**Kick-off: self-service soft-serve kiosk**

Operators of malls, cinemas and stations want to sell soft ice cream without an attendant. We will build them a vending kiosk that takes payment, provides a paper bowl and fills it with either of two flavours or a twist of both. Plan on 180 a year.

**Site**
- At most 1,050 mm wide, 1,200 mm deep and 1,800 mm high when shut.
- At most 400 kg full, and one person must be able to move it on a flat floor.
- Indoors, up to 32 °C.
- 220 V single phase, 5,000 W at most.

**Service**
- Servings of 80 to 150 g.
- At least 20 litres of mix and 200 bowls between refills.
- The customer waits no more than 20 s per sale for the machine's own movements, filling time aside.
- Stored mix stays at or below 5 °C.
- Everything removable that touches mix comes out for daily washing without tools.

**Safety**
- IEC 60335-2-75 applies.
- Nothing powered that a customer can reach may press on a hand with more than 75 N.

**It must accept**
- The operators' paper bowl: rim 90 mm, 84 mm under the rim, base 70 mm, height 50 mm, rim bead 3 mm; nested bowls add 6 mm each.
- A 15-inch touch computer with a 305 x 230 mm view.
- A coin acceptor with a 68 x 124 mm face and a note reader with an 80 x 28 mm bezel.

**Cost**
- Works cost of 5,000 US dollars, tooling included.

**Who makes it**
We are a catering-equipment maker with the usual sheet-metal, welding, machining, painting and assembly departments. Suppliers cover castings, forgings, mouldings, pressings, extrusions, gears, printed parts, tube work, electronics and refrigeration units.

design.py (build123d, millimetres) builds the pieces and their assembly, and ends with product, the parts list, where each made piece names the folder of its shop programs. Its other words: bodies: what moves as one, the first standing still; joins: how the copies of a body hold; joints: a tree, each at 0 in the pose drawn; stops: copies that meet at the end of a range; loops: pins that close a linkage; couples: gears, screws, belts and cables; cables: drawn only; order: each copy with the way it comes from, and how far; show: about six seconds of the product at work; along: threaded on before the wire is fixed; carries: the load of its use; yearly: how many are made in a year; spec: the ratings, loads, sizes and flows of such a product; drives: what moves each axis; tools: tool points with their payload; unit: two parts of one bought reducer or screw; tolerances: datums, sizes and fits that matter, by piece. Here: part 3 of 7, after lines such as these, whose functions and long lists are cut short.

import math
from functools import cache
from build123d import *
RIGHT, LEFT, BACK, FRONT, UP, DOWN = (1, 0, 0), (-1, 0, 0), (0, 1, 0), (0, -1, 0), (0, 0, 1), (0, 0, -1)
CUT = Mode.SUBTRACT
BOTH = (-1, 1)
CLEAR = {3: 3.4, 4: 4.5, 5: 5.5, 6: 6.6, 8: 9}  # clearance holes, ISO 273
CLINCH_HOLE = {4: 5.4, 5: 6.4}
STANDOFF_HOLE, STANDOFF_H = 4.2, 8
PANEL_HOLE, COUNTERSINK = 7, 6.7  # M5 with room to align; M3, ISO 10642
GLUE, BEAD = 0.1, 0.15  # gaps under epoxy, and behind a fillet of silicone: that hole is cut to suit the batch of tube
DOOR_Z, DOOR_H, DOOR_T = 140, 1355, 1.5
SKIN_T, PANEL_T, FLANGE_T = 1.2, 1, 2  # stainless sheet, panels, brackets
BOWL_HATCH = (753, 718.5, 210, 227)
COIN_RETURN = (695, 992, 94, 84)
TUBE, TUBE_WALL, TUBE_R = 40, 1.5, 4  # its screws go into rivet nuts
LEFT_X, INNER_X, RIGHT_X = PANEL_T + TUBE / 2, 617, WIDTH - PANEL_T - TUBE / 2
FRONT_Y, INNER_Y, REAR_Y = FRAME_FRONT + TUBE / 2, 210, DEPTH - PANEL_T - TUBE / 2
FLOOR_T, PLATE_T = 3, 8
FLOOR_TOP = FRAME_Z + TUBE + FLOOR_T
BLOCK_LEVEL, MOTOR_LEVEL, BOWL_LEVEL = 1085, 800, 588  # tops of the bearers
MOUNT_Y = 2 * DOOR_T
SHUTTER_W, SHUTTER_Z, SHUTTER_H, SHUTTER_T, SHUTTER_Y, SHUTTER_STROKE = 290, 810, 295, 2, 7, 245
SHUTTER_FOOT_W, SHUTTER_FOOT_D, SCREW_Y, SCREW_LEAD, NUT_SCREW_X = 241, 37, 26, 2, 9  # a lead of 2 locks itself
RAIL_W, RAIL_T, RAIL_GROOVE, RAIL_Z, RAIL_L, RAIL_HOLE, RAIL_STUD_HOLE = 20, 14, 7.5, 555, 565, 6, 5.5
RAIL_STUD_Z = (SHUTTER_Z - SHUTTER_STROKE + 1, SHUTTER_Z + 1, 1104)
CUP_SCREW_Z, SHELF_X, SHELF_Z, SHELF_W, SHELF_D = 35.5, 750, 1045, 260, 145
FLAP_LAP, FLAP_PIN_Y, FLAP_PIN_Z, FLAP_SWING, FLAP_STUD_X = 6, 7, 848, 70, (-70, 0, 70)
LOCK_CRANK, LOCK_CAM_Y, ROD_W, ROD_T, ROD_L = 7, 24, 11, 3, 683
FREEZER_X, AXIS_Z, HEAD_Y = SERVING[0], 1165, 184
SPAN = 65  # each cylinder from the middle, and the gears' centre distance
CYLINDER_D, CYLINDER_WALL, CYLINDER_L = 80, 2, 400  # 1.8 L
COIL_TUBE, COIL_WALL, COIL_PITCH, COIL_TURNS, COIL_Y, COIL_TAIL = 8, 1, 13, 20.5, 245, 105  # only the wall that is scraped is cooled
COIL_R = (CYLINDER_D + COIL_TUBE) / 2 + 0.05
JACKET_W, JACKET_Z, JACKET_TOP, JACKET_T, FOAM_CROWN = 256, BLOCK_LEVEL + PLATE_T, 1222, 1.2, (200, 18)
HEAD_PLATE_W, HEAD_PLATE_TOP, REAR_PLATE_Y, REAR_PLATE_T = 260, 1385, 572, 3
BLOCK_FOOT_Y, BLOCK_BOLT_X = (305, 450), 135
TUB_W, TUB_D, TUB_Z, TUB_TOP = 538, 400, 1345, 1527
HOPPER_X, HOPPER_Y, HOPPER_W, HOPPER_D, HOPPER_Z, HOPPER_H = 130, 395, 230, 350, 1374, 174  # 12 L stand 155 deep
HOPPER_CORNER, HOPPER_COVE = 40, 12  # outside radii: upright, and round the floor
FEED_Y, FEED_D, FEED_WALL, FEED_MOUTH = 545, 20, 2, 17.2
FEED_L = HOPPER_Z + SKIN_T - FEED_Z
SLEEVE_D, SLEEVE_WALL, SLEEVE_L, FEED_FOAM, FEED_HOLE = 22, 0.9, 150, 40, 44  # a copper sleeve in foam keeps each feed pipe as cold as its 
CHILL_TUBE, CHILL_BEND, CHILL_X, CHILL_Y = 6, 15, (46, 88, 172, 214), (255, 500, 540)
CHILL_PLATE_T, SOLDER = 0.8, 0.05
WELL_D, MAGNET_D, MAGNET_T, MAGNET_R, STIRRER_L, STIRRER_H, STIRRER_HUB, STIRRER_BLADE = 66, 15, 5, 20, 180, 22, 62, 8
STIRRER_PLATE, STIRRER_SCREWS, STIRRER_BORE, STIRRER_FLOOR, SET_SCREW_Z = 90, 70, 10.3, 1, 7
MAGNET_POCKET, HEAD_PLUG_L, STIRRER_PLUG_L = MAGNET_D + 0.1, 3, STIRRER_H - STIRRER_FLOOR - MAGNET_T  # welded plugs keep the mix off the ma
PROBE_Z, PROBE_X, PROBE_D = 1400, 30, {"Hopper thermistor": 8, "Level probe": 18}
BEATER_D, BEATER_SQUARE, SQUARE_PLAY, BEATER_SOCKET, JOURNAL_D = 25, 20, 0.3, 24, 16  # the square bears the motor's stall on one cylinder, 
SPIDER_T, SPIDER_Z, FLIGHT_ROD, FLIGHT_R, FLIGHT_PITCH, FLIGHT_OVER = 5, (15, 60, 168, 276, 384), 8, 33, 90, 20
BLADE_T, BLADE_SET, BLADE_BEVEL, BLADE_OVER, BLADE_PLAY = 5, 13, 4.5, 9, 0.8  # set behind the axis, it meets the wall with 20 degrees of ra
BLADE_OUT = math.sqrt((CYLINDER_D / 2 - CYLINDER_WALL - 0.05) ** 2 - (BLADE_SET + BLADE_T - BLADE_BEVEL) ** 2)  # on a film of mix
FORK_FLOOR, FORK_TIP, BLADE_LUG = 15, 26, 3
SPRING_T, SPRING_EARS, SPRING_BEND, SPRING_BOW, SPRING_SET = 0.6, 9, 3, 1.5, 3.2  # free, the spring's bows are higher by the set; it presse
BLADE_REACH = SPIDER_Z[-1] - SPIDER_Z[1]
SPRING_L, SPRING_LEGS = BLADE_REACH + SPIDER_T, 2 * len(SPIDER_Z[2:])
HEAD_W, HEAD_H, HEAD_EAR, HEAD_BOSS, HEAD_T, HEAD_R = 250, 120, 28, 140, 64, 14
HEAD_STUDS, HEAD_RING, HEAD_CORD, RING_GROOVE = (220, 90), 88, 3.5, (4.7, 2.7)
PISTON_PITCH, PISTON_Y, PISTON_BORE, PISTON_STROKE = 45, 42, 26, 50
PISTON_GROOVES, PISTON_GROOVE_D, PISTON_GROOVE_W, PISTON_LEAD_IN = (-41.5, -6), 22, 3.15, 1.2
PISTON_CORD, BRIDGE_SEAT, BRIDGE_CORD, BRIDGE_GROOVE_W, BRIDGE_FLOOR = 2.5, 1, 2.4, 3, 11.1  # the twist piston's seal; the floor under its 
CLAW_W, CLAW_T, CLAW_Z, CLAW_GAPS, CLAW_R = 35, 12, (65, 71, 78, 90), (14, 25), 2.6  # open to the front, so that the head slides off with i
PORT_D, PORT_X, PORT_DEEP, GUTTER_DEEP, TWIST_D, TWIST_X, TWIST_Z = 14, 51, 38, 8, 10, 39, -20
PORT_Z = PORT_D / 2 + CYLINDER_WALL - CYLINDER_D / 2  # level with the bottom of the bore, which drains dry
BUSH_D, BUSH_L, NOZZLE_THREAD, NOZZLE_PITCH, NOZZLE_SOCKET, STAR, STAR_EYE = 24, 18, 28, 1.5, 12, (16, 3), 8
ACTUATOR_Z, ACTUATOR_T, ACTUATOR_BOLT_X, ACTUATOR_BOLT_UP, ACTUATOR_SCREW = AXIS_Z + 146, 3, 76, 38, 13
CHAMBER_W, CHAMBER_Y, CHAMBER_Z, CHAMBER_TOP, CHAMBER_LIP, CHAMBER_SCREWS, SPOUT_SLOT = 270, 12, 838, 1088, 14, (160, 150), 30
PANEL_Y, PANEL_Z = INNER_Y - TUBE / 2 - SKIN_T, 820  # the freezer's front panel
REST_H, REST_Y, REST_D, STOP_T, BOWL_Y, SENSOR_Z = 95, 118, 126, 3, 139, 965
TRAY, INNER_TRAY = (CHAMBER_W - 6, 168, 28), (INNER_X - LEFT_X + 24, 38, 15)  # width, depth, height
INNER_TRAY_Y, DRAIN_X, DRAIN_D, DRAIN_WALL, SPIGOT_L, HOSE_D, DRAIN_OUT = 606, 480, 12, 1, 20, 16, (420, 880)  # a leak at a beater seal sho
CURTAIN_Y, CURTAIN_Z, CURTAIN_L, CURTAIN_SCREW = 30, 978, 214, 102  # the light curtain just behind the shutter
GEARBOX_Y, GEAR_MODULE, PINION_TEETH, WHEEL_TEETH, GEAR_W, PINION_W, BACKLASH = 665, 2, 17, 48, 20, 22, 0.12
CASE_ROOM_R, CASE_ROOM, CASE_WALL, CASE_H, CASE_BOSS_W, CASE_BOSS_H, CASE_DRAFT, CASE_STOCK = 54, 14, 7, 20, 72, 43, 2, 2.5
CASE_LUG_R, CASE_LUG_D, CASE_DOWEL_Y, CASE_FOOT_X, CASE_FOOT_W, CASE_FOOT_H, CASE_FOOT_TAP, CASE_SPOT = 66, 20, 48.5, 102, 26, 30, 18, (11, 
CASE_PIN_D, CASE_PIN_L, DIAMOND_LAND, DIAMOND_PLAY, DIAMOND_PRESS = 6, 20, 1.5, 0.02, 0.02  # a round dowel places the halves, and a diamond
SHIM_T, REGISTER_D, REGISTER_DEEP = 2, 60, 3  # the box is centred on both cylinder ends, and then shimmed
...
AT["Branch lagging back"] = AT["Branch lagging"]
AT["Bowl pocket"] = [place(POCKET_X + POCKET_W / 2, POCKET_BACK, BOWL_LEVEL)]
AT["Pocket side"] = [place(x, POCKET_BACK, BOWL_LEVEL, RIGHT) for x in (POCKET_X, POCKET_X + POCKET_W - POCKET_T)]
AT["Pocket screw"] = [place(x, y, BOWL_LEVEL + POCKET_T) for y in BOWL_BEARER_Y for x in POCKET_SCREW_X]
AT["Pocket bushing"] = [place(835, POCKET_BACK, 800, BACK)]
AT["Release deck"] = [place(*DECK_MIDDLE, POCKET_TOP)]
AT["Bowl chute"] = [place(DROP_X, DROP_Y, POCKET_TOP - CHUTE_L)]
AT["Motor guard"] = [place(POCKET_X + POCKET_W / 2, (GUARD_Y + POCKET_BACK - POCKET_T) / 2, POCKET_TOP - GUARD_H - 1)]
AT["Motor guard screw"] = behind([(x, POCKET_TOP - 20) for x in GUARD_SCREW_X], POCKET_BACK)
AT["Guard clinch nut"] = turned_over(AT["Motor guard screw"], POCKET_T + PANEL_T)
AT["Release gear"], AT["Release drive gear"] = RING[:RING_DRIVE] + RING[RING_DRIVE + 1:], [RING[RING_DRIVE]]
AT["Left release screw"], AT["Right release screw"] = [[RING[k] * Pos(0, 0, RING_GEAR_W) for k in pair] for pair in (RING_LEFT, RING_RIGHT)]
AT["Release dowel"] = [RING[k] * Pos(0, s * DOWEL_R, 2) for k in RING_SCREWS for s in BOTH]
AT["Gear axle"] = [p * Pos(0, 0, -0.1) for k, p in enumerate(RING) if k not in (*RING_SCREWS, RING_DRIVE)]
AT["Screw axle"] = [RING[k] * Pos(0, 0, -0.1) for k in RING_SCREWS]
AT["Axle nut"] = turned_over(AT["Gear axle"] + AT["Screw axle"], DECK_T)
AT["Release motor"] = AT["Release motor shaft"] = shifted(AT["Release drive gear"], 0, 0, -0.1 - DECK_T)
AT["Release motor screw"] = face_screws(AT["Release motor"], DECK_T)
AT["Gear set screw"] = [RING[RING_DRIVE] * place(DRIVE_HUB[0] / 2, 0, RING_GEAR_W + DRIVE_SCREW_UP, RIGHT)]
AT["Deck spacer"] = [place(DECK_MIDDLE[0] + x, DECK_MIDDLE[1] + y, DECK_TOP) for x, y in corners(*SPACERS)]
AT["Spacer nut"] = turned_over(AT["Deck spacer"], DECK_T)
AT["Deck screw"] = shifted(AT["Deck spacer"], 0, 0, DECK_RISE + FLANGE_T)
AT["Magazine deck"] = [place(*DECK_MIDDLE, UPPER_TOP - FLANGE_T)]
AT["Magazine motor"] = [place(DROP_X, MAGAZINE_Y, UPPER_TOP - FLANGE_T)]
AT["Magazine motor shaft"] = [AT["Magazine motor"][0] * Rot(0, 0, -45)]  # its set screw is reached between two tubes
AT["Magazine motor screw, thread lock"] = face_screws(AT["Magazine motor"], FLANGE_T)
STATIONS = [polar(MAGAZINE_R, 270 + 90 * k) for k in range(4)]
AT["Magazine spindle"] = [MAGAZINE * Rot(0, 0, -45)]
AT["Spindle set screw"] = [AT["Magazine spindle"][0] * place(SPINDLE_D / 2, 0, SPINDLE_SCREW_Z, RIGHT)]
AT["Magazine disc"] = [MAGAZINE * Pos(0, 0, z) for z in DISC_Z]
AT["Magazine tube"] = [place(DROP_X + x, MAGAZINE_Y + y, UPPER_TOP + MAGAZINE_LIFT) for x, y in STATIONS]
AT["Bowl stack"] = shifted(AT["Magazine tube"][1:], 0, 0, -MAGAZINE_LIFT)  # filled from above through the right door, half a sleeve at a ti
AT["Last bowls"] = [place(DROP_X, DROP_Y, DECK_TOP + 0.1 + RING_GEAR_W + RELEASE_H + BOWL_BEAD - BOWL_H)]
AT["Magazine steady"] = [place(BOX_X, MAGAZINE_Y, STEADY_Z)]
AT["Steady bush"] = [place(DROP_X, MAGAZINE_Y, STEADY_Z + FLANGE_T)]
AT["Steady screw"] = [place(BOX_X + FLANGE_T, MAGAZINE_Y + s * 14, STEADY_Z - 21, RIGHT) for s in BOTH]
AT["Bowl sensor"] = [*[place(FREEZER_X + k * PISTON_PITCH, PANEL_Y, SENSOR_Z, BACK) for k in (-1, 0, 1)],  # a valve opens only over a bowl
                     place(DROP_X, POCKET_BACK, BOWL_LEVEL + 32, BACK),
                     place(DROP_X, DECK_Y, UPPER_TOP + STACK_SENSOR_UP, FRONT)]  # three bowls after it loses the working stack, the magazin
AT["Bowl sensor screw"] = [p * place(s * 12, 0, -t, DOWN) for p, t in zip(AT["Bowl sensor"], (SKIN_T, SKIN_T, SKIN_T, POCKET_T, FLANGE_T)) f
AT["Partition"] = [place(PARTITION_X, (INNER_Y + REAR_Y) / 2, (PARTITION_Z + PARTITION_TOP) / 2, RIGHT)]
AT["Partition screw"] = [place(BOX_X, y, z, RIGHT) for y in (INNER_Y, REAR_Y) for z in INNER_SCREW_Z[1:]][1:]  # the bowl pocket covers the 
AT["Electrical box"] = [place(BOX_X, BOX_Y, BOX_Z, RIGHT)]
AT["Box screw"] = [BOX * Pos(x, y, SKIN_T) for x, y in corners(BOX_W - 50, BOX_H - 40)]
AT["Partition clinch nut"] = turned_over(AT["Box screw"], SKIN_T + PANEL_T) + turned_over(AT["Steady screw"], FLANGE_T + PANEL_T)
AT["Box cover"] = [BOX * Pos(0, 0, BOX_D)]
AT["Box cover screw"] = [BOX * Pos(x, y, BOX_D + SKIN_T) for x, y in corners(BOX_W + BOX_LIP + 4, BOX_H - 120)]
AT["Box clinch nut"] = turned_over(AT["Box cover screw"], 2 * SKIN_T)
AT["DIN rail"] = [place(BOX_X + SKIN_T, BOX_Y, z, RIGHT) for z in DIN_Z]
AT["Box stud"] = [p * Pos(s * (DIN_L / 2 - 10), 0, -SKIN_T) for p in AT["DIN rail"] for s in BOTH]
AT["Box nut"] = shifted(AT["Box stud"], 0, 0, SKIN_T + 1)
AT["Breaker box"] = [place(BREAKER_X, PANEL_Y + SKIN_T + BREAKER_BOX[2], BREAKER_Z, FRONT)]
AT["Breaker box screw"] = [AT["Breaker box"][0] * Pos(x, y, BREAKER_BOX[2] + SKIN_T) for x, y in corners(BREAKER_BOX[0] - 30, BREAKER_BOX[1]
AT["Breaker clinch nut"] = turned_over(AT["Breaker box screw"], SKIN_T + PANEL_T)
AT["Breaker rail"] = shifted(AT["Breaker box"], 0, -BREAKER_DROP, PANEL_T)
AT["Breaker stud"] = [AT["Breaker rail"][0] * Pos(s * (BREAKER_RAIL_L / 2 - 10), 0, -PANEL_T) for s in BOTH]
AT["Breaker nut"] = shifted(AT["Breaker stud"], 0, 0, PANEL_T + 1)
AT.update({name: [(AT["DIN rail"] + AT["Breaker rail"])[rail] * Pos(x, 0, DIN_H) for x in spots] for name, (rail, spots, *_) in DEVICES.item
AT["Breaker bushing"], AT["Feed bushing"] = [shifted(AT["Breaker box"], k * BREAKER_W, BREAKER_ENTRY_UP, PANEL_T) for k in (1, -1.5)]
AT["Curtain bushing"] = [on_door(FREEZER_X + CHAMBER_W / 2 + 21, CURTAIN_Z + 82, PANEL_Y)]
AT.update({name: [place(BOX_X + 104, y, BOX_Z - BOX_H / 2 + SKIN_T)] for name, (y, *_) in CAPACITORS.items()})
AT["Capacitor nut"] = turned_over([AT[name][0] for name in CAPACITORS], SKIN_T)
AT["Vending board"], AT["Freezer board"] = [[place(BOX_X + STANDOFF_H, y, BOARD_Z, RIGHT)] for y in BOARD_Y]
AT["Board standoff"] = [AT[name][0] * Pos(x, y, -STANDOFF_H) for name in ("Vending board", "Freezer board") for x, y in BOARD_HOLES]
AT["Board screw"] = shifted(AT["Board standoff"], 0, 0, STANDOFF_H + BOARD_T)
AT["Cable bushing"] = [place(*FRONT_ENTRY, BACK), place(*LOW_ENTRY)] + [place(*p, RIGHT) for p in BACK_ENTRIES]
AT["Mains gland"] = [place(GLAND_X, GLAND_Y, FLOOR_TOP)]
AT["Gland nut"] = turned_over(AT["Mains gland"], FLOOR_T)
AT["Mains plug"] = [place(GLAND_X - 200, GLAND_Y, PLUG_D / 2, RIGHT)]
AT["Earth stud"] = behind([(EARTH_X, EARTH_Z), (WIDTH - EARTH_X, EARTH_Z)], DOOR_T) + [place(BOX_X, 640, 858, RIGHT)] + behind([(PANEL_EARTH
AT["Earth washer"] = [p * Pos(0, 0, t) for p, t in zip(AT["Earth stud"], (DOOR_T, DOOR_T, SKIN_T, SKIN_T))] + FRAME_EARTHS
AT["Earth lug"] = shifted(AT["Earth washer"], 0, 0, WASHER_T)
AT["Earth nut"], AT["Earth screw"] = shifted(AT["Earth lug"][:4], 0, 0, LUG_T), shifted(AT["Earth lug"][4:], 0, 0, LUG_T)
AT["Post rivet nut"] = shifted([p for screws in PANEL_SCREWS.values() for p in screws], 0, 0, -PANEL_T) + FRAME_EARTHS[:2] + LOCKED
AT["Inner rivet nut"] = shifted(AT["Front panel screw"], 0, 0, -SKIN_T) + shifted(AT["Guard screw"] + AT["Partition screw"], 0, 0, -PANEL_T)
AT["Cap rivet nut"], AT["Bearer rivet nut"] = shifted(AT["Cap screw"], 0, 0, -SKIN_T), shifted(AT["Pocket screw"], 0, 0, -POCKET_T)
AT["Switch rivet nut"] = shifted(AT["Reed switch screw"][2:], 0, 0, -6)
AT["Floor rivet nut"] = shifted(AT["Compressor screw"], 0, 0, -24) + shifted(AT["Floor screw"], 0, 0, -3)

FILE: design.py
# ============================================================ Shutter, flap, lock and cash

@cache
def make_shutter():
    t = SHUTTER_T
    with BuildPart() as part:
        folded([(t / 2, 14), (t / 2, t / 2), (SHUTTER_FOOT_D, t / 2)], t, SHUTTER_FOOT_W)  # the foot carries the nut
        block(-SHUTTER_W / 2, SHUTTER_W / 2, 0, t, 10, SHUTTER_H)
        bores("Shutter", AT["Shutter nut"], 10.8, 3, 3)
        bores("Shutter", AT["Shutter nut screw"], CLEAR[3])
    return part.part


def rail_section(hand):
    y = SHUTTER_Y - MOUNT_Y
    y0, y1, x = y - 0.4, y + SHUTTER_T + 0.4, RAIL_W - RAIL_GROOVE
    return [(hand * u, v) for u, v in ((0, 0), (RAIL_W, 0), (RAIL_W, y0), (x, y0), (x, y1), (RAIL_W, y1), (RAIL_W, RAIL_T), (0, RAIL_T))][::hand]


def shutter_rail(hand):
    with BuildPart() as part:
        extrude(outline(rail_section(hand)), RAIL_L, dir=UP)
        holes(RAIL_STUD_HOLE, -RAIL_T, 0, [(hand * RAIL_HOLE, z - RAIL_Z) for z in RAIL_STUD_Z], place(0, 0, 0, FRONT))
    return part.part


@cache
def make_shutter_rail_left():
    return shutter_rail(1)


@cache
def make_shutter_rail_right():
    return shutter_rail(-1)


def motor_holes(name, motor, screws):
    bores(name, [motor], GEARMOTOR_PILOT, 1, 5)
    bores(name, screws, CLEAR[3])


@cache
def make_shutter_motor_bracket():
    t, y = FLANGE_T, MOUNT_Y - SCREW_Y + FLANGE_T / 2
    with BuildPart() as part:
        folded([(y, -36), (y, t / 2), (20, t / 2)], t, 90)
        motor_holes("Shutter motor bracket", AT["Shutter motor"][0], AT["Shutter motor screw, thread lock"])
        block(-5, 5, 0, 21, 0, t, mode=CUT)  # slips over the lead screw from the side
        bores("Shutter motor bracket", behind(BRACKET_STUDS, MOUNT_Y + t), CLEAR[4] + 0.5)
    return part.part


@cache
def make_bowl_flap():
    w, low = BOWL_HATCH[2] + 2 * FLAP_LAP, BOWL_HATCH[1] - BOWL_HATCH[3] / 2 - FLAP_LAP - FLAP_PIN_Z
    with BuildPart() as part:
        with BuildSketch(Plane.XZ.offset(FLAP_PIN_Y - 2 * DOOR_T)):
            with Locations((0, (low - 6) / 2)):
                RectangleRounded(w, -6 - low, 6)
        extrude(amount=DOOR_T)
    return part.part


@cache
def make_lock_rod():
    with BuildPart() as part:
        block(-ROD_W / 2, ROD_W / 2, -6, ROD_L, 0, ROD_T, 1.5)
        with BuildSketch():
            SlotOverall(6.6, 4.3)
        extrude(amount=ROD_T, mode=CUT)
    return part.part


@cache
def make_coin_shelf():
    with BuildPart() as part:
        tray(SHELF_W, SHELF_D, FLANGE_T, (38,), (38,), (38,), (14,))
        bores("Coin shelf", behind(SHELF_STUDS, MOUNT_Y + FLANGE_T), CLEAR[4] + 0.5)
        bores("Coin shelf", AT["Change hopper screw"], CLEAR[4])
        window("Coin shelf", place(COIN_RETURN[0], 36, SHELF_Z), 38, 26, 2)
    return part.part


@cache
def make_cash_box():
    with BuildPart() as part:
        tray(118, 124, PANEL_T, *[(80,)] * 4)
    return part.part


# ============================================================ Freezer block

def cylinder_mouths(t):
    holes(CYLINDER_D + 0.3, -t, 0, [(s * SPAN, 0) for s in BOTH])


@cache
def make_head_plate():
    with BuildPart() as part:
        block(-HEAD_PLATE_W / 2, HEAD_PLATE_W / 2, JACKET_Z - AXIS_Z, HEAD_PLATE_TOP - AXIS_Z, -PLATE_T, 0, 4)
        cylinder_mouths(PLATE_T)
        holes(8, -PLATE_T, 0, corners(*HEAD_STUDS))
        bores("Head plate", AT["Actuator bracket screw"], 6)
        bores("Head plate", AT["Reed switch screw"][:2], 3, 15)
    return part.part


@cache
def make_rear_plate():
    with BuildPart() as part:
        block(-HEAD_PLATE_W / 2, HEAD_PLATE_W / 2, JACKET_Z - AXIS_Z, TUB_Z - AXIS_Z, -REAR_PLATE_T, 0, 4)
        cylinder_mouths(REAR_PLATE_T)
    return part.part


@cache
def make_freezing_cylinder():
    with BuildPart() as part:
        turned([(CYLINDER_D, 0), (CYLINDER_D, CYLINDER_L)], CYLINDER_D - 2 * CYLINDER_WALL)
        bores("Freezing cylinder", AT["Feed pipe"][:1], FEED_D + 0.25, 6, 6)
    return part.part


@cache
def make_cylinder_end():
    """The seal runs on its face, and its spigot centres the gearbox."""
    with BuildPart() as part:
        turned(CYLINDER_END, CYLINDER_END_BORE)
        holes(WEEP_D, 20, CYLINDER_D / 2, on=place(0, 0, WEEP_Z, BACK))
    return part.part


def coil_point(turns):
    """On the evaporator coil, which starts on -x and rises over the cylinder."""
    return Vector(*polar(COIL_R, 180 + 360 * turns), COIL_PITCH * turns)


@cache
def make_evaporator_coil():
    """The turns are drawn as a plain ring."""
    with BuildPart() as part:
        turned([(2 * COIL_R + COIL_TUBE, -COIL_TUBE / 2 - 1), (2 * COIL_R + COIL_TUBE, COIL_PITCH * COIL_TURNS + COIL_TUBE / 2 + 1)], 2 * COIL_R - COIL_TUBE)
        for end in (coil_point(0), coil_point(COIL_TURNS)):
            turned([(COIL_TUBE, 3), (COIL_TUBE, COIL_TAIL)], COIL_TUBE - 2 * COIL_WALL, on=place(*end, BACK))
    return part.part


@cache
def make_cylinder_jacket():
    with BuildPart() as part:
        tray(JACKET_W, JACKET_L, JACKET_T, *[(JACKET_TOP - JACKET_Z,)] * 2)
        bores("Cylinder jacket", [place(x, y, JACKET_Z) for x, y in COIL_TAILS], COIL_TUBE + 2, 3, 3)
    return part.part


@cache
def make_block_foot():
    with BuildPart() as part:
        slab(2 * BLOCK_BOLT_X + 24, 40, 0, PLATE_T, 4)
        holes(8, 0, PLATE_T, [(s * BLOCK_BOLT_X, 0) for s in BOTH])
    return part.part


@cache
def make_feed_pipe():
    with BuildPart() as part:
        turned([(FEED_D, 0), (FEED_D, FEED_L)], FEED_D - 2 * FEED_WALL)
        chamfer(part.edges().group_by(Axis.Z)[-1].sort_by(SortBy.RADIUS)[0], (FEED_MOUTH - FEED_D) / 2 + FEED_WALL)  # leads the O-rings in
    return part.part


@cache
def make_feed_sleeve():
    with BuildPart() as part:
        turned([(SLEEVE_D, 0), (SLEEVE_D, SLEEVE_L)], SLEEVE_D - 2 * SLEEVE_WALL)
    return part.part


FEED_SPOT = (HOPPER_X - SPAN, FEED_Y - HOPPER_Y)


@cache
def make_chill_plate():
    """Spreads the coil's cold over the hopper's whole floor, and on into the feed sleeve."""
    t = CHILL_PLATE_T
    with BuildPart() as part:
        slab(HOPPER_W - 2 * HOPPER_COVE, HOPPER_D - 2 * HOPPER_COVE, -t / 2, t / 2, HOPPER_CORNER - HOPPER_COVE)
        holes(WELL_D, -t, t)
        holes(SLEEVE_D + 0.2, -t, t, [FEED_SPOT])
    return part.part


def chill_path():
    """The hoppers' cooling line: up through the tub's floor, four times along each hopper, and down again."""
    (a, b, c, d), (front, tail, back) = CHILL_X, CHILL_Y
    half = [(-c, tail, -CHILL_TAIL)] + [(-x, y, 0) for x, y in ((c, tail), (c, front), (d, front), (d, back), (b, back), (b, front), (a, front), (a, tail))]
    return half + [(-x, y, z) for x, y, z in half[::-1]]


@cache
def make_hopper_coil():
    with BuildPart() as part:
        swept(rounded_path(chill_path(), radius=CHILL_BEND), CHILL_TUBE, COIL_WALL)
    return part.part


CHILL_TAILS = [place(x, y, TUB_Z) for x, y, _ in ELBOWS]


@cache
def make_hopper_tub():
    with BuildPart() as part:
        tray(TUB_W, TUB_D, JACKET_T, *[(TUB_TOP - TUB_Z,)] * 4)
        bores("Hopper tub", AT["Stirrer motor"], WELL_D, 1, 5)
        bores("Hopper tub", AT["Stirrer plate screw"], CLINCH_HOLE[4], 5)
        bores("Hopper tub", [place(x, FEED_Y, TUB_Z) for x in CYLINDER_X], FEED_HOLE, 3, 3)  # the foam runs through, and keeps the sheet off the sleeves
        bores("Hopper tub", CHILL_TAILS, CHILL_TUBE + 2, 3, 3)
        for name, d in PROBE_D.items():
            bores("Hopper tub", AT[name], d + 0.5, 3)
    return part.part


@cache
def hopper_form(inset=0):
    """The drawn pan as a solid, that far inside its outer face."""
    with BuildPart() as part:
        slab(HOPPER_W - 2 * inset, HOPPER_D - 2 * inset, inset, HOPPER_H, HOPPER_CORNER - inset)
        fillet(part.edges().group_by(Axis.Z)[0], HOPPER_COVE - inset)
    return part.part


def hopper(hand):
    outside, inside = hopper_form(), hopper_form(SKIN_T)
    with BuildPart() as part:
        add(outside)
        add(inside, mode=CUT)
        holes(FEED_D + 0.3, 0, SKIN_T, [(hand * FEED_SPOT[0], FEED_SPOT[1])])
    return part.part


@cache
def make_left_hopper():
    return hopper(1)


@cache
def make_right_hopper():
    return hopper(-1)


@cache
def make_hopper_cover():
    with BuildPart() as part:
        tray(HOPPER_W + 7, HOPPER_D + 7, SKIN_T, *[(15,)] * 4)
        holes(CLEAR[5], 0, SKIN_T)
    return part.part


@cache
def make_air_tube():
    root, width = AIR_TUBE_GROOVE
    with BuildPart() as part:
        turned(AIR_TUBE, AIR_TUBE_BORE)
        for z in AIR_TUBE_GROOVES:
            groove(root, z - width / 2, z + width / 2)
        holes(MIX_HOLE[0], 0, 10, on=place(0, 0, MIX_HOLE[1], RIGHT))  # meters the mix; air comes down the bore
    return part.part


@cache
def make_stirrer_post():
    with BuildPart() as part:
        turned(STIRRER_POST)
    return part.part


def stirrer_outline():
    """Corners of the paddle: a square hub with a blade on each side."""
    h, b, l = STIRRER_HUB / 2 - 3, STIRRER_BLADE / 2, STIRRER_L / 2
    half = [(h, -h, 12), (h, -b, 6), (l, -b, 3), (l, b, 3), (h, b, 6), (h, h, 12)]
    return half + [(-x, -y, r) for x, y, r in half]


@cache
def make_stirrer():
    with BuildPart() as part:
        extrude(outline(stirrer_outline()), STIRRER_H, dir=UP)
        holes(STIRRER_BORE, 0, STIRRER_H)
        holes(MAGNET_POCKET, STIRRER_FLOOR, STIRRER_H, MAGNETS)
    return part.part


def magnet_plug(length):
    with BuildPart() as part:
        rods(MAGNET_POCKET, 0, length)
    return part.part


@cache
def make_stirrer_plug():
    return magnet_plug(STIRRER_PLUG_L)


@cache
def make_head_plug():
    return magnet_plug(HEAD_PLUG_L)


@cache
def make_magnet_disc():
    top = MAGNET_DISC[-1][1]
    with BuildPart() as part:
        turned(MAGNET_DISC, 8)
        holes(MAGNET_D + GLUE, top - MAGNET_T, top, MAGNETS)
        holes(4, 0, 11, on=place(0, 0, SET_SCREW_Z, RIGHT))
    return part.part


@cache
def make_stirrer_plate():
    with BuildPart() as part:
        slab(STIRRER_PLATE, STIRRER_PLATE, 0, FLANGE_T, 8)
        holes(CLEAR[4], 0, FLANGE_T, corners(STIRRER_SCREWS, STIRRER_SCREWS))
        motor_holes("Stirrer plate", AT["Stirrer motor"][0], AT["Stirrer motor screw, thread lock"][:4])
    return part.part


# ============================================================ Beaters, head and valves

@cache
def make_beater_shaft():
    with BuildPart() as part:
        turned(BEATER_SHAFT)
        with BuildSketch(Plane.XY.offset(BEATER_END - BEATER_SOCKET - 2)):
            Circle(BEATER_D)
            Rectangle(BEATER_SQUARE - SQUARE_PLAY, BEATER_SQUARE - SQUARE_PLAY, mode=CUT)
        extrude(amount=BEATER_SOCKET + 2, mode=CUT)
    return part.part


@cache
def make_beater_spider():
    """Two short arms carry the flights, two forks the blades."""
    seat, lead, trail = FLIGHT_R - FLIGHT_ROD / 2 - 0.05, BLADE_SET - 0.15, BLADE_SET + BLADE_T + 0.15
    half = [(seat, -5, 1), (seat, 5, 1), (trail + 5, 9, 3), (trail + 5, FORK_TIP, 1), (trail, FORK_TIP), (trail, FORK_FLOOR), (lead, FORK_FLOOR), (lead, FORK_TIP),
            (lead - 5, FORK_TIP, 1), (lead - 5, 18, 3), (-10, 18, 6), (-18, 8, 3)]
    with BuildPart() as part:
        extrude(Pos(0, 0, -SPIDER_T / 2) * outline(half + [(-p[0], -p[1], *p[2:]) for p in half]), SPIDER_T, dir=UP)
        holes(BEATER_D + 0.3, -SPIDER_T, SPIDER_T)
    return part.part


@cache
def make_beater_flight():
    """Half a turn of a helix from spider to spider, and a little more at each end."""
    over = FLIGHT_PITCH * FLIGHT_OVER / 360
    start = Pos(0, 0, -over) * Rot(0, 0, -FLIGHT_OVER)
    section = Face(Wire.make_circle(FLIGHT_ROD / 2, Plane((FLIGHT_R, 0, 0), z_dir=BACK)))
    with BuildPart() as part:
        sweep(start * section, start * Edge.make_helix(FLIGHT_PITCH, FLIGHT_PITCH / 2 + 2 * over, FLIGHT_R), is_frenet=True)
    return part.part


def blade_outline():
    """x runs along the cylinder, y outward. It stands on its spring between the forks, and a lug hooks over each end spider."""
    back, lug, half = FORK_FLOOR + SPRING_BOW + SPRING_T, FORK_FLOOR - BLADE_LUG, SPIDER_T / 2 + BLADE_PLAY
    end = [(-BLADE_OVER, BLADE_OUT), (-BLADE_OVER, lug), (-half, lug), (-half, back, 1.6)]
    return outline(end + [(BLADE_REACH - p[0], *p[1:]) for p in end[::-1]])


@cache
def make_scraper_blade():
    with BuildPart() as part:
        extrude(blade_outline(), BLADE_T, dir=UP)
        chamfer(part.edges().filter_by(Axis.X).group_by(Axis.Y)[-1].sort_by(Axis.Z)[-1], BLADE_BEVEL)
    return part.part


def spring_plan(height, mode=Mode.ADD):
    """The strip, with a pair of ears each side of one fork."""
    fork = SPIDER_Z[2] - SPIDER_Z[1] - BLADE_REACH / 2
    with BuildSketch() as plan:
        RectangleRounded(SPRING_L, BLADE_T, 1)
        with Locations(*[(fork + s * (SPIDER_T / 2 + 2.2), 0) for s in BOTH]):
            RectangleRounded(4, SPRING_EARS, 0.5)
    extrude(plan.sketch, height, mode=mode)


@cache
def make_blade_spring():
    """A strip that lies in the forks and bows up to the blade between them, drawn as fitted. It lifts out with the blade."""
    under, over = [], []
    for k in range(SPRING_LEGS + 1):
        x, crown, bent = SPRING_L * (k / SPRING_LEGS - 0.5), k % 2, 0 < k < SPRING_LEGS
        under.append((x, crown * SPRING_BOW, bent * (SPRING_BEND + SPRING_T * (1 - crown))))
        over.append((x, crown * SPRING_BOW + SPRING_T, bent * (SPRING_BEND + SPRING_T * crown)))
    with BuildPart() as part:
        extrude(Plane.XZ * outline(under + over[::-1]), SPRING_EARS, both=True)
        spring_plan(2 * SPRING_BOW, Mode.INTERSECT)
    return part.part


@cache
def make_beater_bush():
    with BuildPart() as part:
        turned(BUSH, JOURNAL_D + 0.25)
    return part.part


TWIST_ANGLE = math.degrees(math.atan2(TWIST_X, PISTON_Y))
TWIST_L = math.hypot(TWIST_X, PISTON_Y)


@cache
def make_dispensing_head():
    """z = 0 seals on the head plate; y is up. The piston rings pass the ports, whose edges are rounded by hand and drawn sharp."""
    with BuildPart() as part:
        slab(HEAD_W, HEAD_H, 0, HEAD_EAR, HEAD_R)
        slab(HEAD_BOSS, HEAD_H, HEAD_EAR, HEAD_T)
        holes(CLEAR[8], 0, HEAD_EAR, corners(*HEAD_STUDS))
        for s in BOTH:
            turned([(HEAD_RING + 2 * RING_GROOVE[0], 0), (HEAD_RING + 2 * RING_GROOVE[0], RING_GROOVE[1])], HEAD_RING, CUT, Pos(s * SPAN, 0, 0))
            holes(BUSH_D, 0, BUSH_L, [(s * SPAN, 0)])
            holes(PORT_D, 0, PORT_DEEP, [(s * PORT_X, PORT_Z)])
            with BuildSketch():
                with Locations((s * (SPAN + PORT_X) / 2, PORT_Z)):
                    SlotCenterToCenter(SPAN - PORT_X, PORT_D)
            extrude(amount=GUTTER_DEEP, mode=CUT)
            holes(TWIST_D, -6, TWIST_L - 9, on=Pos(s * TWIST_X, TWIST_Z, 0) * Rot(0, -s * TWIST_ANGLE, 0))  # both flavours meet at the middle piston
        bores("Dispensing head", VALVES, PISTON_BORE, HEAD_H / 2, HEAD_H / 2)
        for at in seen_from("Dispensing head", VALVES):
            turned([(PISTON_BORE, HEAD_H / 2 - PISTON_LEAD_IN), (PISTON_BORE + 2 * PISTON_LEAD_IN, HEAD_H / 2)], mode=CUT, on=at)
        bores("Dispensing head", AT["Star nozzle"], NOZZLE_THREAD, 0, NOZZLE_SOCKET)
        bores("Dispensing head", AT["Star nozzle"], NOZZLE_THREAD - NOZZLE_PITCH, 0, NOZZLE_SOCKET + 4)
        bores("Dispensing head", AT["Head magnet"], MAGNET_POCKET, 0, MAGNET_T + HEAD_PLUG_L)
    return part.part


def piston_body():
    turned(PISTON)
    for z in PISTON_GROOVES:
        groove(PISTON_GROOVE_D, z - PISTON_GROOVE_W / 2, z + PISTON_GROOVE_W / 2)


@cache
def make_draw_piston():
    with BuildPart() as part:
        piston_body()
        groove(*PISTON_NECK)
    return part.part

@cache
def make_twist_piston():
    """Its neck is flat, so that the claw keeps one bar of the bridge seal between the two ports."""
    neck, low, high = PISTON_NECK
    with BuildPart() as part:
        piston_body()
        for s in BOTH:
            block(-BRIDGE_GROOVE_W / 2, BRIDGE_GROOVE_W / 2, *sorted((s * BRIDGE_FLOOR, s * PISTON_BORE / 2)), *PISTON_GROOVES, mode=CUT)
        with BuildSketch(Plane.XZ):
            with Locations(*[(s * neck, (low + high) / 2) for s in BOTH]):
                RectangleRounded(neck, high - low, BRIDGE_GROOVE_W / 2)
        extrude(amount=PISTON_BORE / 2, both=True, mode=CUT)
    return part.part


def claw_outline():
    """A T-slot round the piston's neck and head; y is up."""
    (low, hook, roof, top), (neck, head) = CLAW_Z, CLAW_GAPS
    half = [(head / 2, roof, CLAW_R), (head / 2, hook, CLAW_R), (neck / 2, hook, 0.5), (neck / 2, low, 0.5), (CLAW_W / 2, low, 3), (CLAW_W / 2, top, 3)]
    return outline(half + [(-x, y, r) for x, y, r in half[::-1]])


@cache
def make_valve_claw():
    with BuildPart() as part:
        extrude(claw_outline(), CLAW_T / 2, both=True)
        holes(6, *CLAW_Z[2:], on=place(0, 0, 0, BACK))
    return part.part


@cache
def make_star_nozzle():
    with BuildPart() as part:
        turned(NOZZLE)
        groove(*NOZZLE_RELIEF)
        turned(NOZZLE_BORE, mode=CUT)
        with BuildSketch(Plane.XY.offset(NOZZLE[0][1])):
            for a in (0, 60, 120):
                SlotOverall(*STAR, rotation=a)
            Circle(STAR_EYE / 2)
        extrude(amount=NOZZLE_BORE[0][1] - NOZZLE[0][1], mode=CUT)
    return part.part


@cache
def make_actuator_bracket():
    with BuildPart() as part:
        tray(190, 70, ACTUATOR_T, (40,), (40,), (), (74,))
        bores("Actuator bracket", AT["Valve actuator"], 14, 5)
        bores("Actuator bracket", AT["Actuator screw"], CLEAR[4], 5)
        bores("Actuator bracket", AT["Actuator bracket screw"], CLEAR[6] + 0.4, 5)
    return part.part


# ============================================================ Serving chamber

def sensor_holes(name, first, count=1):
    bores(name, AT["Bowl sensor"][first:first + count], 12, 4)
    bores(name, AT["Bowl sensor screw"][2 * first:2 * (first + count)], CLEAR[3], 4)


def countersinks(name, screws):
    for p in seen_from(name, screws):
        turned([(CLEAR[3], (CLEAR[3] - COUNTERSINK) / 2), (COUNTERSINK, 0)], mode=CUT, on=p)


@cache
def make_front_panel():
    with BuildPart() as part:
        slab(INNER_X - LEFT_X + TUBE - 6, PARTITION_TOP - PANEL_Z, 0, SKIN_T, 3)
        window("Front panel", on_door(FREEZER_X, (JACKET_Z + HEAD_PLATE_TOP) / 2, PANEL_Y), HEAD_PLATE_W + 3, HEAD_PLATE_TOP - JACKET_Z + 3, 3)
        window("Front panel", AT["Bowl sensor"][1], 2 * PISTON_PITCH + 44, 28, 3)
        bores("Front panel", AT["Front panel screw"], PANEL_HOLE)
        bores("Front panel", AT["Chamber screw"], CLINCH_HOLE[5])
        bores("Front panel", AT["Isolator"], ISOLATOR_KNOB + 1, 1, 3)
        bores("Front panel", AT["Isolator screw"], CLEAR[4])
        bores("Front panel", AT["Earth stud"][3:], 5, 1, 3)
        window("Front panel", on_door(BREAKER_X, BREAKER_Z - BREAKER_DROP, PANEL_Y), 5 * BREAKER_W + 2, 51, 1)
        bores("Front panel", AT["Breaker box screw"], CLEAR[4] + 0.5)
        bores("Front panel", AT["Service button"], BUTTON_D + 0.5)
        bores("Front panel", AT["Curtain bushing"], GROMMET_D)
        bores("Front panel", [on_door(*DRAIN_OUT, PANEL_Y)], HOSE_D + 2)
    return part.part


@cache
def make_drive_guard():
    with BuildPart() as part:
        slab(INNER_X - LEFT_X + TUBE - 6, PANEL_Z - FLOOR_TOP - 8, 0, PANEL_T, 3)
        bores("Drive guard", AT["Guard screw"], PANEL_HOLE)
    return part.part


@cache
def make_serving_chamber():
    """Floor, back and roof; the roof and its lip keep hands from the valves."""
    t, y, h = SKIN_T, CHAMBER_Y - PANEL_Y, CHAMBER_TOP - CHAMBER_Z
    with BuildPart() as part:
        folded([(y, t / 2), (-t / 2, t / 2), (-t / 2, h - t / 2), (y + t / 2, h - t / 2), (y + t / 2, h + CHAMBER_LIP)], t, CHAMBER_W - 2 * t)
        window("Serving chamber", place(FREEZER_X, HEAD_Y - PISTON_Y, CHAMBER_TOP), 2 * PISTON_PITCH + SPOUT_SLOT, SPOUT_SLOT, 12)
        bores("Serving chamber", AT["Chamber screw"], CLEAR[5] + 0.5)
        sensor_holes("Serving chamber", 0, 3)
        bores("Serving chamber", [on_door(*DRAIN_OUT, PANEL_Y)], HOSE_D + 0.5, 1, 3)
    return part.part


@cache
def make_chamber_side():
    with BuildPart() as part:
        x, h = CHAMBER_Y - PANEL_Y, CHAMBER_TOP - CHAMBER_Z
        extrude(outline([(x, 0), (0, 0, 2 * SKIN_T), (0, h, 2 * SKIN_T), (x, h, 3)]), SKIN_T, dir=UP)
        window("Chamber side", AT["Curtain reflector"][0], 8, 2 * CURTAIN_SCREW - 10, 2)
        bores("Chamber side", AT["Curtain screw"][:2], CLEAR[3])
    return part.part


def trough(w, d, h, drains=()):
    """Its ends are welded in, so that it holds liquid."""
    with BuildPart() as part:
        tray(w - 2 * SKIN_T, d, SKIN_T, south=(h,), north=(h,))
        for spot in drains:
            holes(DRAIN_D + 0.3, 0, SKIN_T, [spot])
    return part.part


def trough_end(d, h):
    with BuildPart() as part:
        extrude(outline([(-d / 2, 0, 2 * SKIN_T), (d / 2, 0, 2 * SKIN_T), (d / 2, h), (-d / 2, h)]), SKIN_T, dir=UP)
    return part.part


@cache
def make_drip_tray():
    return trough(*TRAY)


@cache
def make_drip_tray_end():
    return trough_end(*TRAY[1:])


@cache
def make_bowl_rest():
    with BuildPart() as part:
        tray(CHAMBER_W - 16, REST_D, SKIN_T, (REST_H,), (REST_H,))
        with BuildSketch():
            with GridLocations(16, 1, 13, 1):
                SlotOverall(100, 7, rotation=90)
        extrude(amount=SKIN_T, mode=CUT)
    return part.part


@cache
def make_bowl_stop():
    """One scallop behind each nozzle centres the bowl under it."""
    with BuildPart() as part:
        block(-PISTON_PITCH - BOWL_RIM / 2, PISTON_PITCH + BOWL_RIM / 2, 14, REST_Y + REST_D / 2 - BOWL_Y, 0, STOP_T, 2)
        holes(BOWL_BASE + 2, 0, STOP_T, [(k * PISTON_PITCH, 0) for k in (-1, 0, 1)])
    return part.part


@cache
def make_inner_drip_tray():
    return trough(*INNER_TRAY, [(DRAIN_X - FREEZER_X, 0)])


@cache
def make_drain_spigot():
    with BuildPart() as part:
        turned([(DRAIN_D, 0), (DRAIN_D, SPIGOT_L)], DRAIN_D - 2 * DRAIN_WALL)
    return part.part


@cache
def make_inner_tray_end():
    return trough_end(*INNER_TRAY[1:])


# ============================================================ Gearbox

def peanut(radius):
    """Round both wheels, with a waist over the pinion."""
    x = SPAN - radius * math.cos(math.radians(62))
    waist = SPAN / math.cos(math.radians(62)) - radius
    y, top = radius * math.sin(math.radians(62)), SPAN * math.tan(math.radians(62)) - waist
    return Face(Wire([Edge.make_three_point_arc((s * x, -s * y), (s * (SPAN + radius), 0), (s * x, s * y)) for s in BOTH]
                     + [Edge.make_three_point_arc((s * x, s * y), (0, s * top), (-s * x, s * y)) for s in BOTH]))


def drafted(radius, z0, z1, shape):
    """A pad that tapers away from the parting."""
    return Solid.make_loft([Pos(0, 0, z) * shape(radius - abs(z - z0) * CASE_LEAN).outer_wire() for z in (z0, z1)], ruled=True)


@cache
def case_outside(stock=0):
    """One half as cast, its split on z = 0; stock is left on the split and the boss, and the feet are cast long."""
    stadium = lambda r: outline([(-SPAN - r, -r, r), (SPAN + r, -r, r), (SPAN + r, r, r), (-SPAN - r, r, r)])
    sole = CASE_FOOT_W / 2 - CASE_DROP - CASE_STOCK - 2
    with BuildPart() as part:
        add(drafted(CASE_ROOM_R + CASE_WALL + stock * CASE_LEAN, -stock, CASE_H, peanut))
        fillet(part.edges().group_by(Axis.Z)[-1], 5)
        add(drafted(CASE_BOSS_W / 2, CASE_H, CASE_BOSS_H + stock, stadium))
        fillet([e for e in part.edges().group_by(Axis.Z)[-3] if abs(e.center().Y) < CASE_BOSS_W / 2 + 1 and abs(e.center().X) < SPAN + CASE_BOSS_W / 2 + 1], 3)
        for x, y in CASE_LUGS + CASE_DOWELS:
            turned([(CASE_LUG_D + 2 * stock * CASE_LEAN, -stock), (CASE_LUG_D - 2 * CASE_H * CASE_LEAN, CASE_H, 2)], on=Pos(x, y, 0))
        for s in BOTH:
            foot = lambda r: Pos(s * CASE_FOOT_X, 0) * outline([(-r, sole - r, 3), (r, sole - r, 3), (r, r - 45, 3), (-r, r - 45, 3)])
            add(drafted(CASE_FOOT_W / 2 + stock * CASE_LEAN, -stock, CASE_FOOT_H, foot))
    return part.part


def case_room(stock=0):
    """The room of the gears, which a sand core forms."""
    room = drafted(CASE_ROOM_R + stock * CASE_LEAN, -stock, CASE_ROOM, peanut)
    return room.fillet(3, room.edges().group_by(Axis.Z)[-1])


def case_half(seats, lug_hole, register=0):
    outside, room = case_outside(), case_room()
    with BuildPart() as part:
        add(outside)
        add(room, mode=CUT)
        block(-2 * SPAN, 2 * SPAN, -CASE_DROP - 8, -CASE_DROP, 0, CASE_BOSS_H, mode=CUT)
        for x, steps in seats:
            for d, depth in steps:
                holes(d + SEAT_PLAY * (d in SEAT_SIZES), CASE_ROOM - 1, depth, {(s * x, 0) for s in BOTH})
            for u in {s * x for s in BOTH}:
                turned([(steps[0][0] + 2 * SEAT_LEAD_IN, CASE_ROOM), (steps[0][0], CASE_ROOM + SEAT_LEAD_IN)], mode=CUT, on=Pos(u, 0, 0))
        if register:
            holes(register + SEAT_PLAY, CASE_BOSS_H - REGISTER_DEEP, CASE_BOSS_H, [(s * SPAN, 0) for s in BOTH])
        holes(CASE_PIN_D, 0, CASE_H, CASE_DOWELS)
        holes(lug_hole, 0, CASE_H, CASE_LUGS)
        for s in BOTH:
            foot = place(s * CASE_FOOT_X, -CASE_DROP, CASE_FOOT_H / 2, BACK)
            holes(8, 0, CASE_FOOT_TAP, on=foot)
            drilled(6.8, CASE_FOOT_TAP + 4, foot)
        if lug_hole == CLEAR[6]:
            holes(CASE_SPOT[0], CASE_H - CASE_SPOT[1], CASE_H, CASE_LUGS)
    return part.part


@cache
def make_gearbox_front():
    return case_half(FRONT_SEATS, 6, REGISTER_D)


@cache
def make_gearbox_rear():
    return case_half(REAR_SEATS, CLEAR[6])


def keyseat(key, d, z, side=1):
    width, _, length, depth = key
    with BuildSketch(Plane((side * (d / 2 - depth), 0, z), x_dir=UP, z_dir=(side, 0, 0))) as seat:
        SlotOverall(length, width)
    extrude(seat.sketch, depth + 1, mode=CUT)


def keyway(key, d, z0, z1, side=1):
    block(0, side * (d / 2 + key[1] - key[3] + 0.3), -key[0] / 2, key[0] / 2, z0, z1, mode=CUT)


@cache
def make_output_shaft():
    with BuildPart() as part:
        turned(OUTPUT_SHAFT)
        slab(BEATER_SQUARE, BEATER_SQUARE, -NOSE, BEATER_SOCKET - NOSE + 1, mode=CUT)
        drilled(BEATER_SQUARE - 0.5, BEATER_SOCKET + 4, Pos(0, 0, -NOSE))
        for side in BOTH:
            keyseat(WHEEL_KEY, WHEEL_BORE, 0, side)
    return part.part


@cache
def make_gear_wheel():
    with BuildPart() as part:
        extrude(gear_face(GEAR_MODULE, WHEEL_TEETH), GEAR_W / 2, both=True)
        turned([(WHEEL_BORE + 1, -GEAR_W / 2), (WHEEL_BORE, 0.5 - GEAR_W / 2), (WHEEL_BORE, GEAR_W / 2 - 0.5), (WHEEL_BORE + 1, GEAR_W / 2)], mode=CUT)
        for side in BOTH:
            keyway(WHEEL_KEY, WHEEL_BORE, -GEAR_W, GEAR_W, side)
    return part.part


@cache
def make_pinion_shaft():
    with BuildPart() as part:
        turned([(min(d, 28.5), z) for k, (d, z) in enumerate(PINION_SHAFT) if k != 6])
        extrude(gear_face(GEAR_MODULE, PINION_TEETH), PINION_W / 2, both=True)
        keyseat(INPUT_KEY, 20, BELT_Y - GEARBOX_Y + 1)
    return part.part


@cache
def make_wheel_spacer():
    with BuildPart() as part:
        turned(WHEEL_SPACER, SPACER_BORE)
    return part.part


# ============================================================ Refrigerant lines

def route(points, bend=LINE_BEND):
    """The middle line of a tube, from its own first end."""
    return rounded_path([tuple(Vector(p) - Vector(points[0])) for p in points], radius=bend)


def copper_line(name, d=LINE_D, bend=LINE_BEND):
    with BuildPart() as part:
        swept(route(LINES[name], bend), d, LINE_WALL)
    return part.part


@cache
def make_discharge_line():
    return copper_line("Discharge line")


@cache
def make_liquid_line():
    return copper_line("Liquid line")


@cache
def make_branch_line():
    return copper_line("Branch line")


@cache
def make_suction_line():
    return copper_line("Suction line", SUCTION_D, SUCTION_BEND)


@cache
def make_suction_branch():
    return copper_line("Suction branch")


@cache
def make_suction_tail():
    """Brings the last brazed joint 190 away from the foam."""
    with BuildPart() as part:
        turned([(SUCTION_STUB, 0), (SUCTION_STUB, SUCTION_TAIL_L)], SUCTION_STUB - 2 * COIL_WALL)
    return part.part


@cache
def make_hopper_elbow():
    return copper_line("Hopper elbow", CHILL_LINE_D)


@cache
def make_hopper_suction_line():
    return copper_line("Hopper suction line")


@cache
def make_hopper_liquid_line():
    return copper_line("Hopper liquid line", CHILL_LINE_D)


# ============================================================ Bowl unit

@cache
def make_bowl_pocket():
    t = POCKET_T
    with BuildPart() as part:
        folded([(POCKET_Y - POCKET_BACK, t / 2), (-t / 2, t / 2), (-t / 2, POCKET_TOP - BOWL_LEVEL)], t, POCKET_W - 2 * t)
        bores("Bowl pocket", AT["Pocket screw"], PANEL_HOLE)
        sensor_holes("Bowl pocket", 3)
        bores("Bowl pocket", AT["Pocket bushing"], GROMMET_D, 3)
        bores("Bowl pocket", AT["Motor guard screw"], CLEAR[5] + 0.5)
    return part.part


@cache
def make_pocket_side():
    with BuildPart() as part:
        x, h = POCKET_Y - POCKET_BACK, POCKET_TOP - BOWL_LEVEL
        extrude(outline([(x, 0), (0, 0, 2 * POCKET_T), (0, h - 110), (100, h - 10), (100, h), (x, h, 3)]), POCKET_T, dir=UP)
    return part.part


@cache
def make_release_deck():
    with BuildPart() as part:
        slab(DECK_W, DECK_D, 0, DECK_T, 4)
        bores("Release deck", [place(DROP_X, DROP_Y, DECK_TOP)], CHUTE_D + 0.3)
        bores("Release deck", [place(DROP_X, MAGAZINE_Y, DECK_TOP)], GEARMOTOR_D + 4)
        bores("Release deck", AT["Gear axle"] + AT["Screw axle"], 6)
        bores("Release deck", AT["Deck spacer"], 5)
        motor_holes("Release deck", AT["Release motor"][0], AT["Release motor screw"])
        countersinks("Release deck", AT["Release motor screw"])
    return part.part


CHUTE_TOP, CHUTE_SILL = CHUTE_L + DECK_T + DECK_RISE - 1, CHUTE_L + DECK_T + RING_GEAR_W - 1
CHUTE_NOTCHES = [tuple(p.position)[:2] for p in seen_from("Bowl chute", AT["Screw axle"])]


@cache
def make_bowl_chute():
    """It runs on up to the magazine deck and walls the gears off; only the screws' flanks reach in."""
    with BuildPart() as part:
        turned([(CHUTE_D, 0), (CHUTE_D, CHUTE_TOP)], CHUTE_D - 2 * POCKET_T)
        holes(RELEASE_D + 2, CHUTE_SILL, CHUTE_TOP, CHUTE_NOTCHES)
    return part.part


@cache
def make_motor_guard():
    """The pocket's ceiling, which keeps hands from both motors and their leads."""
    with BuildPart() as part:
        tray(POCKET_W - 2 * POCKET_T - 2, POCKET_BACK - POCKET_T - GUARD_Y, PANEL_T, (14,), (14,), (GUARD_H,), (GUARD_H,))
        bores("Motor guard", AT["Bowl chute"], CHUTE_D + 2, 0, CHUTE_L)
        bores("Motor guard", AT["Motor guard screw"], CLINCH_HOLE[5])
        bores("Motor guard", AT["Pocket bushing"], GROMMET_D + 4)
    return part.part


@cache
def make_magazine_deck():
    with BuildPart() as part:
        tray(DECK_W, DECK_D, FLANGE_T, south=(DECK_LIP,))
        bores("Magazine deck", [place(DROP_X, DROP_Y, UPPER_TOP)], DROP_D)
        bores("Magazine deck", AT["Deck screw"], CLEAR[5])
        motor_holes("Magazine deck", AT["Magazine motor"][0], AT["Magazine motor screw, thread lock"])
        sensor_holes("Magazine deck", 4)
    return part.part


@cache
def make_release_gear():
    with BuildPart() as part:
        extrude(gear_face(RING_MODULE, RING_TEETH), RING_GEAR_W, dir=UP)
        holes(AXLE_D + 0.1, 0, RING_GEAR_W)
        holes(4, 0, RING_GEAR_W, [(0, s * DOWEL_R) for s in BOTH])
    return part.part


@cache
def make_release_drive_gear():
    with BuildPart() as part:
        extrude(gear_face(RING_MODULE, RING_TEETH), RING_GEAR_W, dir=UP)
        rods(DRIVE_HUB[0], RING_GEAR_W, DRIVE_HUB[1])
        holes(8, 0, DRIVE_HUB[1])
        holes(4, 0, DRIVE_HUB[0], on=place(0, 0, RING_GEAR_W + DRIVE_SCREW_UP, RIGHT))
    return part.part


def release_phase(hand):
    """The height of the groove on +x: the left and the right screws face each other with it."""
    return RELEASE_LEAD / 2 * (hand < 0)


def release_notch(hand, top):
    """Where the thread runs out to a knife edge, which a notch takes off."""
    z = RELEASE_GROOVE / 2 + 0.45
    return polar(RELEASE_D / 2 - 1, hand * 360 * ((RELEASE_H - z if top else z) - release_phase(hand)) / RELEASE_LEAD)


def release_screw(hand):
    """The groove takes the lowest rim off the top face and winds it down."""
    r0, r1, w = RELEASE_ROOT / 2, RELEASE_D / 2 + 1, RELEASE_GROOVE / 2
    path = Edge.make_helix(RELEASE_LEAD, RELEASE_LEAD, r0, lefthand=hand < 0)
    one_turn = Solid.sweep(Plane.XZ * outline([(r0, -w), (r1, -w), (r1, w), (r0, w)]), path, is_frenet=True)
    with BuildPart() as part:
        rods(RELEASE_D, 0, RELEASE_H)
        for k in range(-1, 3):
            add(Pos(0, 0, k * RELEASE_LEAD + release_phase(hand)) * one_turn, mode=CUT)
        holes(RELEASE_NOTCH[0], 0, RELEASE_NOTCH[1], [release_notch(hand, False)])
        holes(RELEASE_NOTCH[0], RELEASE_H - RELEASE_NOTCH[1], RELEASE_H, [release_notch(hand, True)])
        holes(AXLE_D + 0.1, 0, RELEASE_H)
        holes(4, 0, RELEASE_H, [(0, s * DOWEL_R) for s in BOTH])
    return part.part


@cache
def make_left_release_screw():
    return release_screw(1)


@cache
def make_right_release_screw():
    return release_screw(-1)


@cache
def make_magazine_spindle():
    with BuildPart() as part:
        turned([(SPINDLE_D, 0), (SPINDLE_D, SPINDLE_L - 1), (SPINDLE_D - 2, SPINDLE_L)])
        holes(8, 0, SPINDLE_BORE)
        drilled(7.8, SPINDLE_BORE + 1)
        holes(4, 0, SPINDLE_D, on=place(0, 0, SPINDLE_SCREW_Z, RIGHT))
    return part.part


@cache
def make_magazine_disc():
    with BuildPart() as part:
        rods(MAGAZINE_DISC, 0, POCKET_T)
        holes(SPINDLE_D + 0.3, 0, POCKET_T)
        holes(MAGAZINE_TUBE + 2 * BEAD, 0, POCKET_T, STATIONS)
    return part.part


@cache
def make_magazine_tube():
    with BuildPart() as part:
        turned([(MAGAZINE_TUBE, 0), (MAGAZINE_TUBE, MAGAZINE_L)], MAGAZINE_TUBE - 2 * MAGAZINE_WALL)
    return part.part


@cache
def make_magazine_steady():
    t = FLANGE_T
    with BuildPart() as part:
        extrude(Plane.XZ * folded_section([(t / 2, -34), (t / 2, t / 2), (DROP_X - BOX_X + 22, t / 2)], t, t), 24, both=True)
        bores("Magazine steady", AT["Steady bush"], 22)
        bores("Magazine steady", AT["Steady screw"], CLEAR[5] + 1)
    return part.part


@cache
def make_steady_bush():
    with BuildPart() as part:
        turned(STEADY_BUSH, SPINDLE_D + 0.3)
        groove(*STEADY_NECK)
    return part.part


# ============================================================ Electrics

@cache
def make_partition():
    with BuildPart() as part:
        slab(REAR_Y - INNER_Y + TUBE - 6, PARTITION_TOP - PARTITION_Z, 0, PANEL_T, 3)
        bores("Partition", AT["Partition screw"], PANEL_HOLE)
        bores("Partition", AT["Box screw"] + AT["Steady screw"], CLINCH_HOLE[5])
        bores("Partition", AT["Cable bushing"][2:], BUSHING_D + 6)
    return part.part


@cache
def make_electrical_box():
    with BuildPart() as part:
        tray(BOX_W, BOX_H, SKIN_T, (BOX_D, -BOX_LIP), (BOX_D, -BOX_LIP), (BOX_D,), (BOX_D,))
        bores("Electrical box", AT["Box screw"], CLEAR[5] + 0.5)
        bores("Electrical box", AT["Box cover screw"], CLINCH_HOLE[4], 4)
        bores("Electrical box", AT["Box stud"], 4, 1, 3)
        bores("Electrical box", AT["Earth stud"][2:3], 5, 1, 3)
        bores("Electrical box", AT["Board standoff"], STANDOFF_HOLE, 1, 3)
        bores("Electrical box", AT["Cable bushing"], BUSHING_D, 3)
        bores("Electrical box", AT["Capacitor nut"], CLEAR[8], 3)
    return part.part
